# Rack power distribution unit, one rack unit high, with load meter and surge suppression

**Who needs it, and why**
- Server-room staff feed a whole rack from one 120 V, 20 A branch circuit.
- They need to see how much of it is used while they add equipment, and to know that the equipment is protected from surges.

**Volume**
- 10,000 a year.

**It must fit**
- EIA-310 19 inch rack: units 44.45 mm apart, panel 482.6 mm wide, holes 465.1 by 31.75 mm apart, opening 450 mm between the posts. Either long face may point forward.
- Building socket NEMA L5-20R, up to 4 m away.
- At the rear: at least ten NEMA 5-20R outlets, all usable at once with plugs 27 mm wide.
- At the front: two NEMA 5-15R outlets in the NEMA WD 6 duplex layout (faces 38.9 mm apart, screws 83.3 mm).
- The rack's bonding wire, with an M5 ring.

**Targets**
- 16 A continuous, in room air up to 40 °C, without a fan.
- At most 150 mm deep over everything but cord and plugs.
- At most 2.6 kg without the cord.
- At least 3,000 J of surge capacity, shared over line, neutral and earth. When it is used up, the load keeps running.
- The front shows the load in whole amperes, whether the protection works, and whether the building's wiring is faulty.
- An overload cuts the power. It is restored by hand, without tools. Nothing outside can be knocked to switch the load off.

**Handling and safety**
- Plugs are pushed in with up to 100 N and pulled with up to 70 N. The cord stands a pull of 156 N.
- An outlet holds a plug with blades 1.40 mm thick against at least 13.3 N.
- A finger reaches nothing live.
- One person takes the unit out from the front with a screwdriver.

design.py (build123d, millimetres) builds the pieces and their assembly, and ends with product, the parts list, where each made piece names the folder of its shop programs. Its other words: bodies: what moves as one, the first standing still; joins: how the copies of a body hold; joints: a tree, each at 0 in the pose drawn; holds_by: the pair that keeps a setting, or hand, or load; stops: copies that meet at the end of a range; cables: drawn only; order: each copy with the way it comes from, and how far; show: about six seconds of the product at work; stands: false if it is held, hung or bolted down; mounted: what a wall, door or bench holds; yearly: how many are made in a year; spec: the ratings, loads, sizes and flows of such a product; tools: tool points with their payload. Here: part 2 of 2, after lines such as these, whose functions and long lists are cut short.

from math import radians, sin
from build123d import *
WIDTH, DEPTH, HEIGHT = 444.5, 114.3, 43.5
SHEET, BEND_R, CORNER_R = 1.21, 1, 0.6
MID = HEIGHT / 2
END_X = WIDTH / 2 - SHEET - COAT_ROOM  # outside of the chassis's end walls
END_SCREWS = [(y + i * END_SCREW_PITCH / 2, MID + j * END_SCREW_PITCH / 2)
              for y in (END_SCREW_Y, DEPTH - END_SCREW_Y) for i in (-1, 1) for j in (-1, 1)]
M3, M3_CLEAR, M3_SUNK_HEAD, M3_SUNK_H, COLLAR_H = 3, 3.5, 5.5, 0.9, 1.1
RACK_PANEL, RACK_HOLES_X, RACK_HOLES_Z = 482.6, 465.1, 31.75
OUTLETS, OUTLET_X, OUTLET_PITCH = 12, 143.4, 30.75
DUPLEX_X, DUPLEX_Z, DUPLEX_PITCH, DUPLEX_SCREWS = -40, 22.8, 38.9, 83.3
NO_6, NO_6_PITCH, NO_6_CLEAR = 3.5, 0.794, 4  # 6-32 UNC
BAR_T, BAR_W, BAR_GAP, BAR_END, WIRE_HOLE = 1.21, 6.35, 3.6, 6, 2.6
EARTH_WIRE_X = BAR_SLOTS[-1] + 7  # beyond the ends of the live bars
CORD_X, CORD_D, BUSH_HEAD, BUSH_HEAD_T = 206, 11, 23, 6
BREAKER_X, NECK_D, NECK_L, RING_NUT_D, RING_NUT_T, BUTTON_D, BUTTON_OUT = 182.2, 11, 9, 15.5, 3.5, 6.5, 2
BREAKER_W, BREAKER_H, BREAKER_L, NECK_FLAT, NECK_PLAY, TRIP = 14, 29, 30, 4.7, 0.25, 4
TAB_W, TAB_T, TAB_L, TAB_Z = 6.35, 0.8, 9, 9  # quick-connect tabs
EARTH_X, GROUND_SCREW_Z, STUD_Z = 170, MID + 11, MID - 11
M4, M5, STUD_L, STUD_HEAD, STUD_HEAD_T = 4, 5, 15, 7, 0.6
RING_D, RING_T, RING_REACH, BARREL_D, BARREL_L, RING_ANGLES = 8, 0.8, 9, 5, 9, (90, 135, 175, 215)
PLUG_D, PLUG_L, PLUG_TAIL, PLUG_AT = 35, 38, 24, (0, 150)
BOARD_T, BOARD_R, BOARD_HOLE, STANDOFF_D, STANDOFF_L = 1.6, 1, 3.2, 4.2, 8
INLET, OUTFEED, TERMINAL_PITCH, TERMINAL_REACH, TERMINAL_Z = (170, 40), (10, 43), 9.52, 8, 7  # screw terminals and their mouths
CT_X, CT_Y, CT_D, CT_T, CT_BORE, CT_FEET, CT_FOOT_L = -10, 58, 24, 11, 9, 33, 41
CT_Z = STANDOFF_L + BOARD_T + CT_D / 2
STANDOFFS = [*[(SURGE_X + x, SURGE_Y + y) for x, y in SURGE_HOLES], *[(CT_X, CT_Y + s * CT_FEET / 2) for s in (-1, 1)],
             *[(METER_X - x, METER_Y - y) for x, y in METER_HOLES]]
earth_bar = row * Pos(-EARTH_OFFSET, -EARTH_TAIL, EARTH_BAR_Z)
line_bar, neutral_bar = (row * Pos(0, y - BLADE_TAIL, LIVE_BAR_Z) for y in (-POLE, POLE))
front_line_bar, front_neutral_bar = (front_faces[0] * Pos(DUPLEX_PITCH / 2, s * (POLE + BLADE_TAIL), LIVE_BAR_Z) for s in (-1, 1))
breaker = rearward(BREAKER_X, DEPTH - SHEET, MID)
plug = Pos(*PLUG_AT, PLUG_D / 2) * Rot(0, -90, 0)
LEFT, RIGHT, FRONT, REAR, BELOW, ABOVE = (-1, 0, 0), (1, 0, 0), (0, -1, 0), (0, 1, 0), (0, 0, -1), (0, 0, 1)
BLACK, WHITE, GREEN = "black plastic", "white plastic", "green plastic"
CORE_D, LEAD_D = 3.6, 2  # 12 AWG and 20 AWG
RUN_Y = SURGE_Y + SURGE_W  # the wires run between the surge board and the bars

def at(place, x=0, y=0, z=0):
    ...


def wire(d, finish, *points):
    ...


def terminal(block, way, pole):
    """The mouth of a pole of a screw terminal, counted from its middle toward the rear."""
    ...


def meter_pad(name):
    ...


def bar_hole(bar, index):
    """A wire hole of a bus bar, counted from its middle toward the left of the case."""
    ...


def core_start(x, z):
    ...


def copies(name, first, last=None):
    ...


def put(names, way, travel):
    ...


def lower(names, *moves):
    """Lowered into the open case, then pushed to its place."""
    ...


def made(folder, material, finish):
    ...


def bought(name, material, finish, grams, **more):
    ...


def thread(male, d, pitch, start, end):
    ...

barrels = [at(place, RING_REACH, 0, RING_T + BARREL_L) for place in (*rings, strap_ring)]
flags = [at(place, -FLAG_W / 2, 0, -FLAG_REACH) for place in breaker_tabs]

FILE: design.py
cables = [  # crimped in rings and flags, screwed into the surge board's terminals, hooked through the bars and soldered
    # the cord, 4.57 m of SJT 12/3, is drawn short
    wire(CORD_D, "black rubber", (core_start(0, 0), REAR), ((CORD_X, DEPTH + 15, MID), REAR), ((CORD_X - 50, DEPTH + 90, CORD_D / 2), LEFT),
         (at(plug, 0, 0, -PLUG_L - PLUG_TAIL), LEFT)),
    wire(CORE_D, BLACK, (core_start(0, -2), FRONT), ((CORD_X, RUN_Y + 16, 14), FRONT), (flags[0], LEFT)),
    wire(CORE_D, WHITE, (core_start(2, 1), FRONT), ((210, RUN_Y, 21), FRONT), (terminal(INLET, RIGHT, 1), LEFT)),
    wire(CORE_D, GREEN, (core_start(-2, 1), FRONT), ((198, RUN_Y + 16, 22), FRONT), ((184, RUN_Y + 7, 22), LEFT),
         ((EARTH_X, RUN_Y + 18, 20), REAR), (barrels[0], REAR)),
    wire(CORE_D, GREEN, (barrels[1], FRONT), ((166, RUN_Y + 16, 17), FRONT), ((161, RUN_Y + 10, 17), LEFT), (at(earth_bar, -EARTH_WIRE_X, 0, -BAR_T), REAR)),
    wire(CORE_D, GREEN, (barrels[2], FRONT), ((164, RUN_Y + 8, 11), FRONT), ((168, RUN_Y - 2, 24), ABOVE), ((182, 62, 37), RIGHT),
         ((214, 46, 28), FRONT), (terminal(INLET, RIGHT, -1), LEFT)),
    wire(CORE_D, GREEN, (barrels[3], FRONT), ((150, RUN_Y + 7, 4), LEFT), ((20, RUN_Y + 7, 4), LEFT), ((-25, RUN_Y + 14, 4), LEFT),
         ((DUPLEX_X - RING_REACH, 55, DUPLEX_Z - 4), FRONT), (barrels[4], FRONT)),
    wire(CORE_D, BLACK, (flags[1], RIGHT), ((205, 58, 27), FRONT), (terminal(INLET, RIGHT, 0), LEFT)),
    wire(CORE_D, BLACK, (terminal(OUTFEED, LEFT, -0.5), LEFT), ((CT_X + CT_T / 2, CT_Y, CT_Z), LEFT), ((CT_X - CT_T / 2, CT_Y, CT_Z), LEFT),
         (bar_hole(line_bar, 0), REAR)),
    wire(CORE_D, WHITE, (terminal(OUTFEED, LEFT, 0.5), LEFT), ((7, RUN_Y - 4, 22), REAR), (bar_hole(neutral_bar, -1), REAR)),
    wire(CORE_D, BLACK, (bar_hole(line_bar, 1), FRONT), (at(front_line_bar, 0, 0, -BAR_T), FRONT)),
    wire(CORE_D, WHITE, (bar_hole(neutral_bar, 1), FRONT), (at(front_neutral_bar, 0, 0, -BAR_T), FRONT)),
    *[wire(LEAD_D, colour, (bar_hole(bar, index), FRONT), ((-196, y, z), FRONT), (meter_pad(name), BELOW))
      for name, colour, bar, index, y, z in (("L", BLACK, line_bar, 5, 45, 20), ("N", WHITE, neutral_bar, 4, 25, 30))],
    *[wire(LEAD_D, "red plastic", ((CT_X - CT_T / 2, CT_Y - y, STANDOFF_L + 4), LEFT), ((-45, CT_Y - y, 4), LEFT), ((-88, CT_Y - y - 6, 18), LEFT),
           (meter_pad(name), BELOW)) for name, y in (("CT1", 9), ("CT2", 6))],
]

BREAKER = "thermal circuit breaker 20 A 125 V, push to reset, M11 neck"
DISPLAY = "LED display, 2 digits 10 mm, green, common anode, in a right-angle socket"
FLAG = "fully insulated crimp flag receptacle 6.3 x 0.8, 12 AWG, 24 A"
PLUG = "NEMA L5-20P locking mains plug 20 A 125 V, 4.57 m cord SJT 12/3"
REAR_NUMBERS = range(1, OUTLETS + 1)
FRONT_CONTACTS = copies("Blade contact", OUTLETS + 1, OUTLETS + 4) + copies("Earth contact", OUTLETS + 1, OUTLETS + 2)
BARS = ["Earth bar-1", "Bus bar-1", "Bus bar-2"]
LAMPS = ["Green lamp-1", "Red lamp-1", "Green lamp-2"]
LIVE = [*copies("Bus bar", 1, 2), *copies("Duplex bar", 1, 2), *copies("Blade contact", 1, OUTLETS + 4), *copies("Tee contact", 1, OUTLETS),
        *copies("Breaker terminal", 1, 2), *copies("Flag terminal", 1, 2), "Surge board-1", "Meter board-1"]

product = {
    "name": "1U metered rack PDU with surge suppression",
    "yearly": 10000,
    "pieces": {
        "Chassis": {**made("chassis", "steel DC01", "black paint"),
                    "threads": [thread(False, M3, 0.5, (s * END_X, y, z), (s * (END_X - SHEET - COLLAR_H), y, z)) for s in (-1, 1) for y, z in END_SCREWS]},
        "Cover": made("cover", "steel DC01", "black paint"),
        "Ear": made("ear", "steel DC01", "black paint"),
        "Outlet body": made("outlet_body", "PA6-GF30 V0", BLACK),
        "Outlet back": made("outlet_back", "PA6-GF30 V0", BLACK),
        "Duplex body": made("duplex_body", "PA6-GF30 V0", BLACK),
        "Duplex back": made("duplex_back", "PA6-GF30 V0", BLACK),
        "Duplex strap": made("duplex_strap", "steel DC01", "tin"),
        "Blade contact": made("blade_contact", "phosphor bronze", "bronze"),
        "Tee contact": made("tee_contact", "phosphor bronze", "bronze"),
        "Earth contact": made("earth_contact", "phosphor bronze", "bronze"),
        "Bus bar": made("bus_bar", "copper", "tin"),
        "Earth bar": made("earth_bar", "copper", "tin"),
        "Duplex bar": made("duplex_bar", "copper", "tin"),
        "Surge board": made("surge_board", "FR4", "green"),
        "Meter board": made("meter_board", "FR4", "green"),
        "Insulator": made("insulator", "PC V0", WHITE),
        "Meter overlay": made("meter_overlay", "PC", BLACK),
        "Status overlay": made("status_overlay", "PC", BLACK),
        "Display": bought(DISPLAY, "PBT", BLACK, 2),
        "Display light": bought(DISPLAY, "epoxy", "#35e07a plastic", 0.3),
        "Green lamp": bought("LED lamp green 2 mA, under a right-angle light pipe 3 mm", "PC V0", "#1f6b35 plastic", 0.5),
        "Red lamp": bought("LED lamp red 2 mA, under a right-angle light pipe 3 mm", "PC V0", "#7a1712 plastic", 0.5),
        "Current transformer": bought("current transformer 1000:1 30 A, 9 mm window, with feet and leads", "PBT", BLACK, 18),
        "Breaker": bought(BREAKER, "bakelite", BLACK, 18, threads=[thread(True, NECK_D, 1, (0, 0, 0), (0, 0, NECK_L))]),
        "Breaker button": bought(BREAKER, "PA6", BLACK, 1),
        "Breaker terminal": bought(BREAKER, "brass", "brass", 0.35),
        "Flag terminal": bought(FLAG, "brass, tinned", "tin", 1.2),
        "Flag sleeve": bought(FLAG, "PA6 V0", "yellow plastic", 0.4),
        "Breaker nut": bought("knurled ring nut M11 x 1", "PA6", BLACK, 0.5, threads=[thread(False, NECK_D, 1, (0, 0, 0), (0, 0, RING_NUT_T))]),
        "Strain relief bushing": bought("strain relief bushing, hole 19 x 16.8, round cord 11", "PA6", BLACK, 4),
        "Plug": bought(PLUG, "PVC", BLACK, 60),
        "Plug blade": bought(PLUG, "brass", "brass", 1.8),
        "Ring terminal": bought("crimp ring terminal M4, 12 AWG, bent 90 degrees", "copper, tinned", "tin", 1.3),
        "Earth stud": bought("self-clinching stud M4 x 15, raised head", "steel", "zinc steel", 1.7, threads=[thread(True, M4, 0.7, (0, 0, 1.5), (0, 0, STUD_L))]),
        "Earth nut": {"bought": "ISO4032 M4"},
        "Toothed washer": bought("toothed lock washer DIN 6797 A 4.3", "spring steel", "zinc steel", 0.1),
        "Ground washer": bought("toothed lock washer DIN 6797 A 5.3", "spring steel", "zinc steel", 0.2),
        "Ground screw": {"bought": "ISO7045 M5x8", "finish": "zinc steel"},
        "Strap screw": {"bought": "ISO7045 M4x6", "finish": "zinc steel"},
        "Case washer": bought("countersunk toothed lock washer DIN 6798 V 3.2", "spring steel", "zinc steel", 0.05),
        "Clinch nut": {"bought": "CLINCH M5"},
        "Standoff": {"bought": "STANDOFF M3x8"},
        "Board screw": {"bought": "ISO7045 M3x6"},
        "Case screw": bought("undercut flat head screw for sheet metal M3 x 6, head 5.5 x 0.9, cross recess", "steel", "zinc steel", 0.4, threads=[thread(True, M3, 0.5, (0, 0, -M3_SUNK_H), (0, 0, -6))]),
        "Duplex screw": bought("pan head screw 6-32 x 1/4, cross recess", "steel", "blackened steel", 1, threads=[thread(True, NO_6, NO_6_PITCH, (0, 0, 0), (0, 0, -6.4))]),
    },
    "bodies": {"case": ["Chassis-1"], "button": ["Breaker button-1"]},

    "joins": [
        *[[name, "Chassis-1", "press"] for name in copies("Standoff", 1, len(STANDOFFS)) + ["Earth stud-1", "Clinch nut-1"]],  # clinched: the sheet flows into a groove
        *[[f"Outlet back-{i}", f"Outlet body-{i}", "weld"] for i in REAR_NUMBERS],  # ultrasonic; the ridges that melt are left off
        ["Duplex back-1", "Duplex body-1", "weld"],  # likewise
        *[[f"Outlet back-{i}", "Chassis-1", "snap"] for i in REAR_NUMBERS],
        *[[f"{name} contact-{i}", bar, "solder"] for name, bar in zip(("Earth", "Blade", "Tee"), BARS) for i in REAR_NUMBERS],  # by iron, the case standing on its rear
        *[[name, bar, "solder"] for name, bar in zip(FRONT_CONTACTS, ["Duplex bar-1"] * 2 + ["Duplex bar-2"] * 2 + ["Duplex strap-1"] * 2)],
        *[[name, "Surge board-1", "solder"] for name in LAMPS],
        ["Display-1", "Meter board-1", "solder"],
        ["Strain relief bushing-1", "Chassis-1", "snap"],
        *[[f"Flag terminal-{i}", f"Breaker terminal-{i}", "snap"] for i in (1, 2)],  # a dimple springs into the hole of the tab
        *[[name, "Chassis-1", "glue"] for name in ("Insulator-1", "Meter overlay-1", "Status overlay-1")],  # self-adhesive films
    ],
    "joints": [{"name": "trip", "type": "slide", "on": "case", "moves": "button", "at": at(breaker), "axis": REAR, "range": [0, TRIP],
                "holds_by": ["Breaker button-1", "Breaker-1"]}],
    "stops": [{"joint": "trip", "at": end, "between": ["Breaker button-1", "Breaker-1"]} for end in (0, TRIP)],
    "cables": cables,
    "order": [
        {"put": ["Chassis-1"]},
        put(copies("Standoff", 1, len(STANDOFFS)), BELOW, 12),
        put(["Earth stud-1"], REAR, 15),
        lower(["Clinch nut-1"], (0, -15, 0)),
        put(["Strain relief bushing-1"], REAR, 15),
        *[lower([name], (0, -18, 0)) for name in ("Toothed washer-1", "Ring terminal-1", "Earth nut-1", *copies("Ring terminal", 2, 4),
                                                    "Toothed washer-2", "Earth nut-2")],
        put(["Ground washer-1"], REAR, 10),
        put(["Ground screw-1"], REAR, 12),
        lower(["Breaker-1", "Breaker button-1", *copies("Breaker terminal", 1, 2)], (0, -22, 0)),
        put(["Breaker nut-1"], REAR, 15),
        *[{"group": f"outlet {i}", "steps": [
            {"put": [f"Outlet body-{i}"]},
            put([f"{name} contact-{i}" for name in ("Blade", "Tee", "Earth")], FRONT, 22),
            put([f"Outlet back-{i}"], FRONT, 30)]} for i in REAR_NUMBERS],
        *[put([f"@outlet {i}"], REAR, 32) for i in REAR_NUMBERS],
        *[lower([name], (0, -12, 0)) for name in BARS],
        {"group": "duplex", "steps": [
            {"put": ["Duplex body-1"]}, put(FRONT_CONTACTS, REAR, 22), put(["Duplex back-1"], REAR, 12),
            put(["Duplex strap-1"], REAR, 30), *[put([name], REAR, 15) for name in ("Ring terminal-5", "Toothed washer-3", "Strap screw-1")],
            put(copies("Duplex bar", 1, 2), REAR, 6)]},
        lower(["@duplex"], (0, 14, 0)),
        put(copies("Duplex screw", 1, 2), FRONT, 10),
        put(["Insulator-1"], ABOVE, 50),
        {"group": "surge", "steps": [{"put": ["Surge board-1"]}, put(LAMPS, ABOVE, 10)]},
        lower(["@surge"], (0, 3, 0)),
        {"group": "meter", "steps": [{"put": ["Meter board-1"]}, put(["Display-1", "Display light-1"], ABOVE, 10)]},
        lower(["@meter"], (0, 3, 0)),
        put(["Current transformer-1"], ABOVE, 50),
        put(copies("Board screw", 1, len(STANDOFFS)), ABOVE, 50),
        *[lower([f"Flag terminal-{i}", f"Flag sleeve-{i}"], (0, -TAB_L - 0.5, 0)) for i in (1, 2)],
        put(["Cover-1"], ABOVE, 50),
        *[put(copies(name, first, first + 3), way, 10) for first, way in ((1, LEFT), (5, RIGHT)) for name in ("Case washer", "Case screw")],
        put(["Ear-1"], LEFT, 10),
        put(["Ear-2"], RIGHT, 10),
        *[put(copies(name, first, first + 3), way, 20) for first, way in ((9, LEFT), (13, RIGHT)) for name in ("Case washer", "Case screw")],
        put(["Meter overlay-1", "Status overlay-1"], FRONT, 10),
        put(["Plug-1", *copies("Plug blade", 1, 3)], REAR, 20),
    ],
    "show": [{"light": True, "seconds": 2.5}, {"light": False, "move": {"trip": TRIP}, "seconds": 0.5},
             {"move": {"trip": 0}, "seconds": 1.5}, {"light": True, "seconds": 1.5}],
    "stands": False,
    "mounted": ["Ear-1", "Ear-2"],
    "spec": {
        "size": [RACK_PANEL, None, HEIGHT], "grams": 2300, "volts": 120, "watts": 1920,  # mass without the cord; the watts pass through, and about 8 stay in the case
        "mates": [["Ear-1", "rack 19 1U"]],
        "swap": {"pull": FRONT, "grip": "Ear-1", "tools": True},
        "amps": {"Bus bar-1": 16, "Bus bar-2": 16, "Duplex bar-1": 15, "Duplex bar-2": 15, "Blade contact-1": 16, "Tee contact-1": 16},
        "live": {name: 120 for name in LIVE},
        "loads": [{"on": "Outlet body-6", "newtons": 70, "way": REAR}, {"on": "Duplex body-1", "newtons": 100, "way": REAR},
                  {"on": "Duplex body-1", "newtons": 70, "way": FRONT},
                  {"on": "Strain relief bushing-1", "newtons": 156, "way": REAR}],  # plugs pulled and pushed, the cord pulled
    },
}
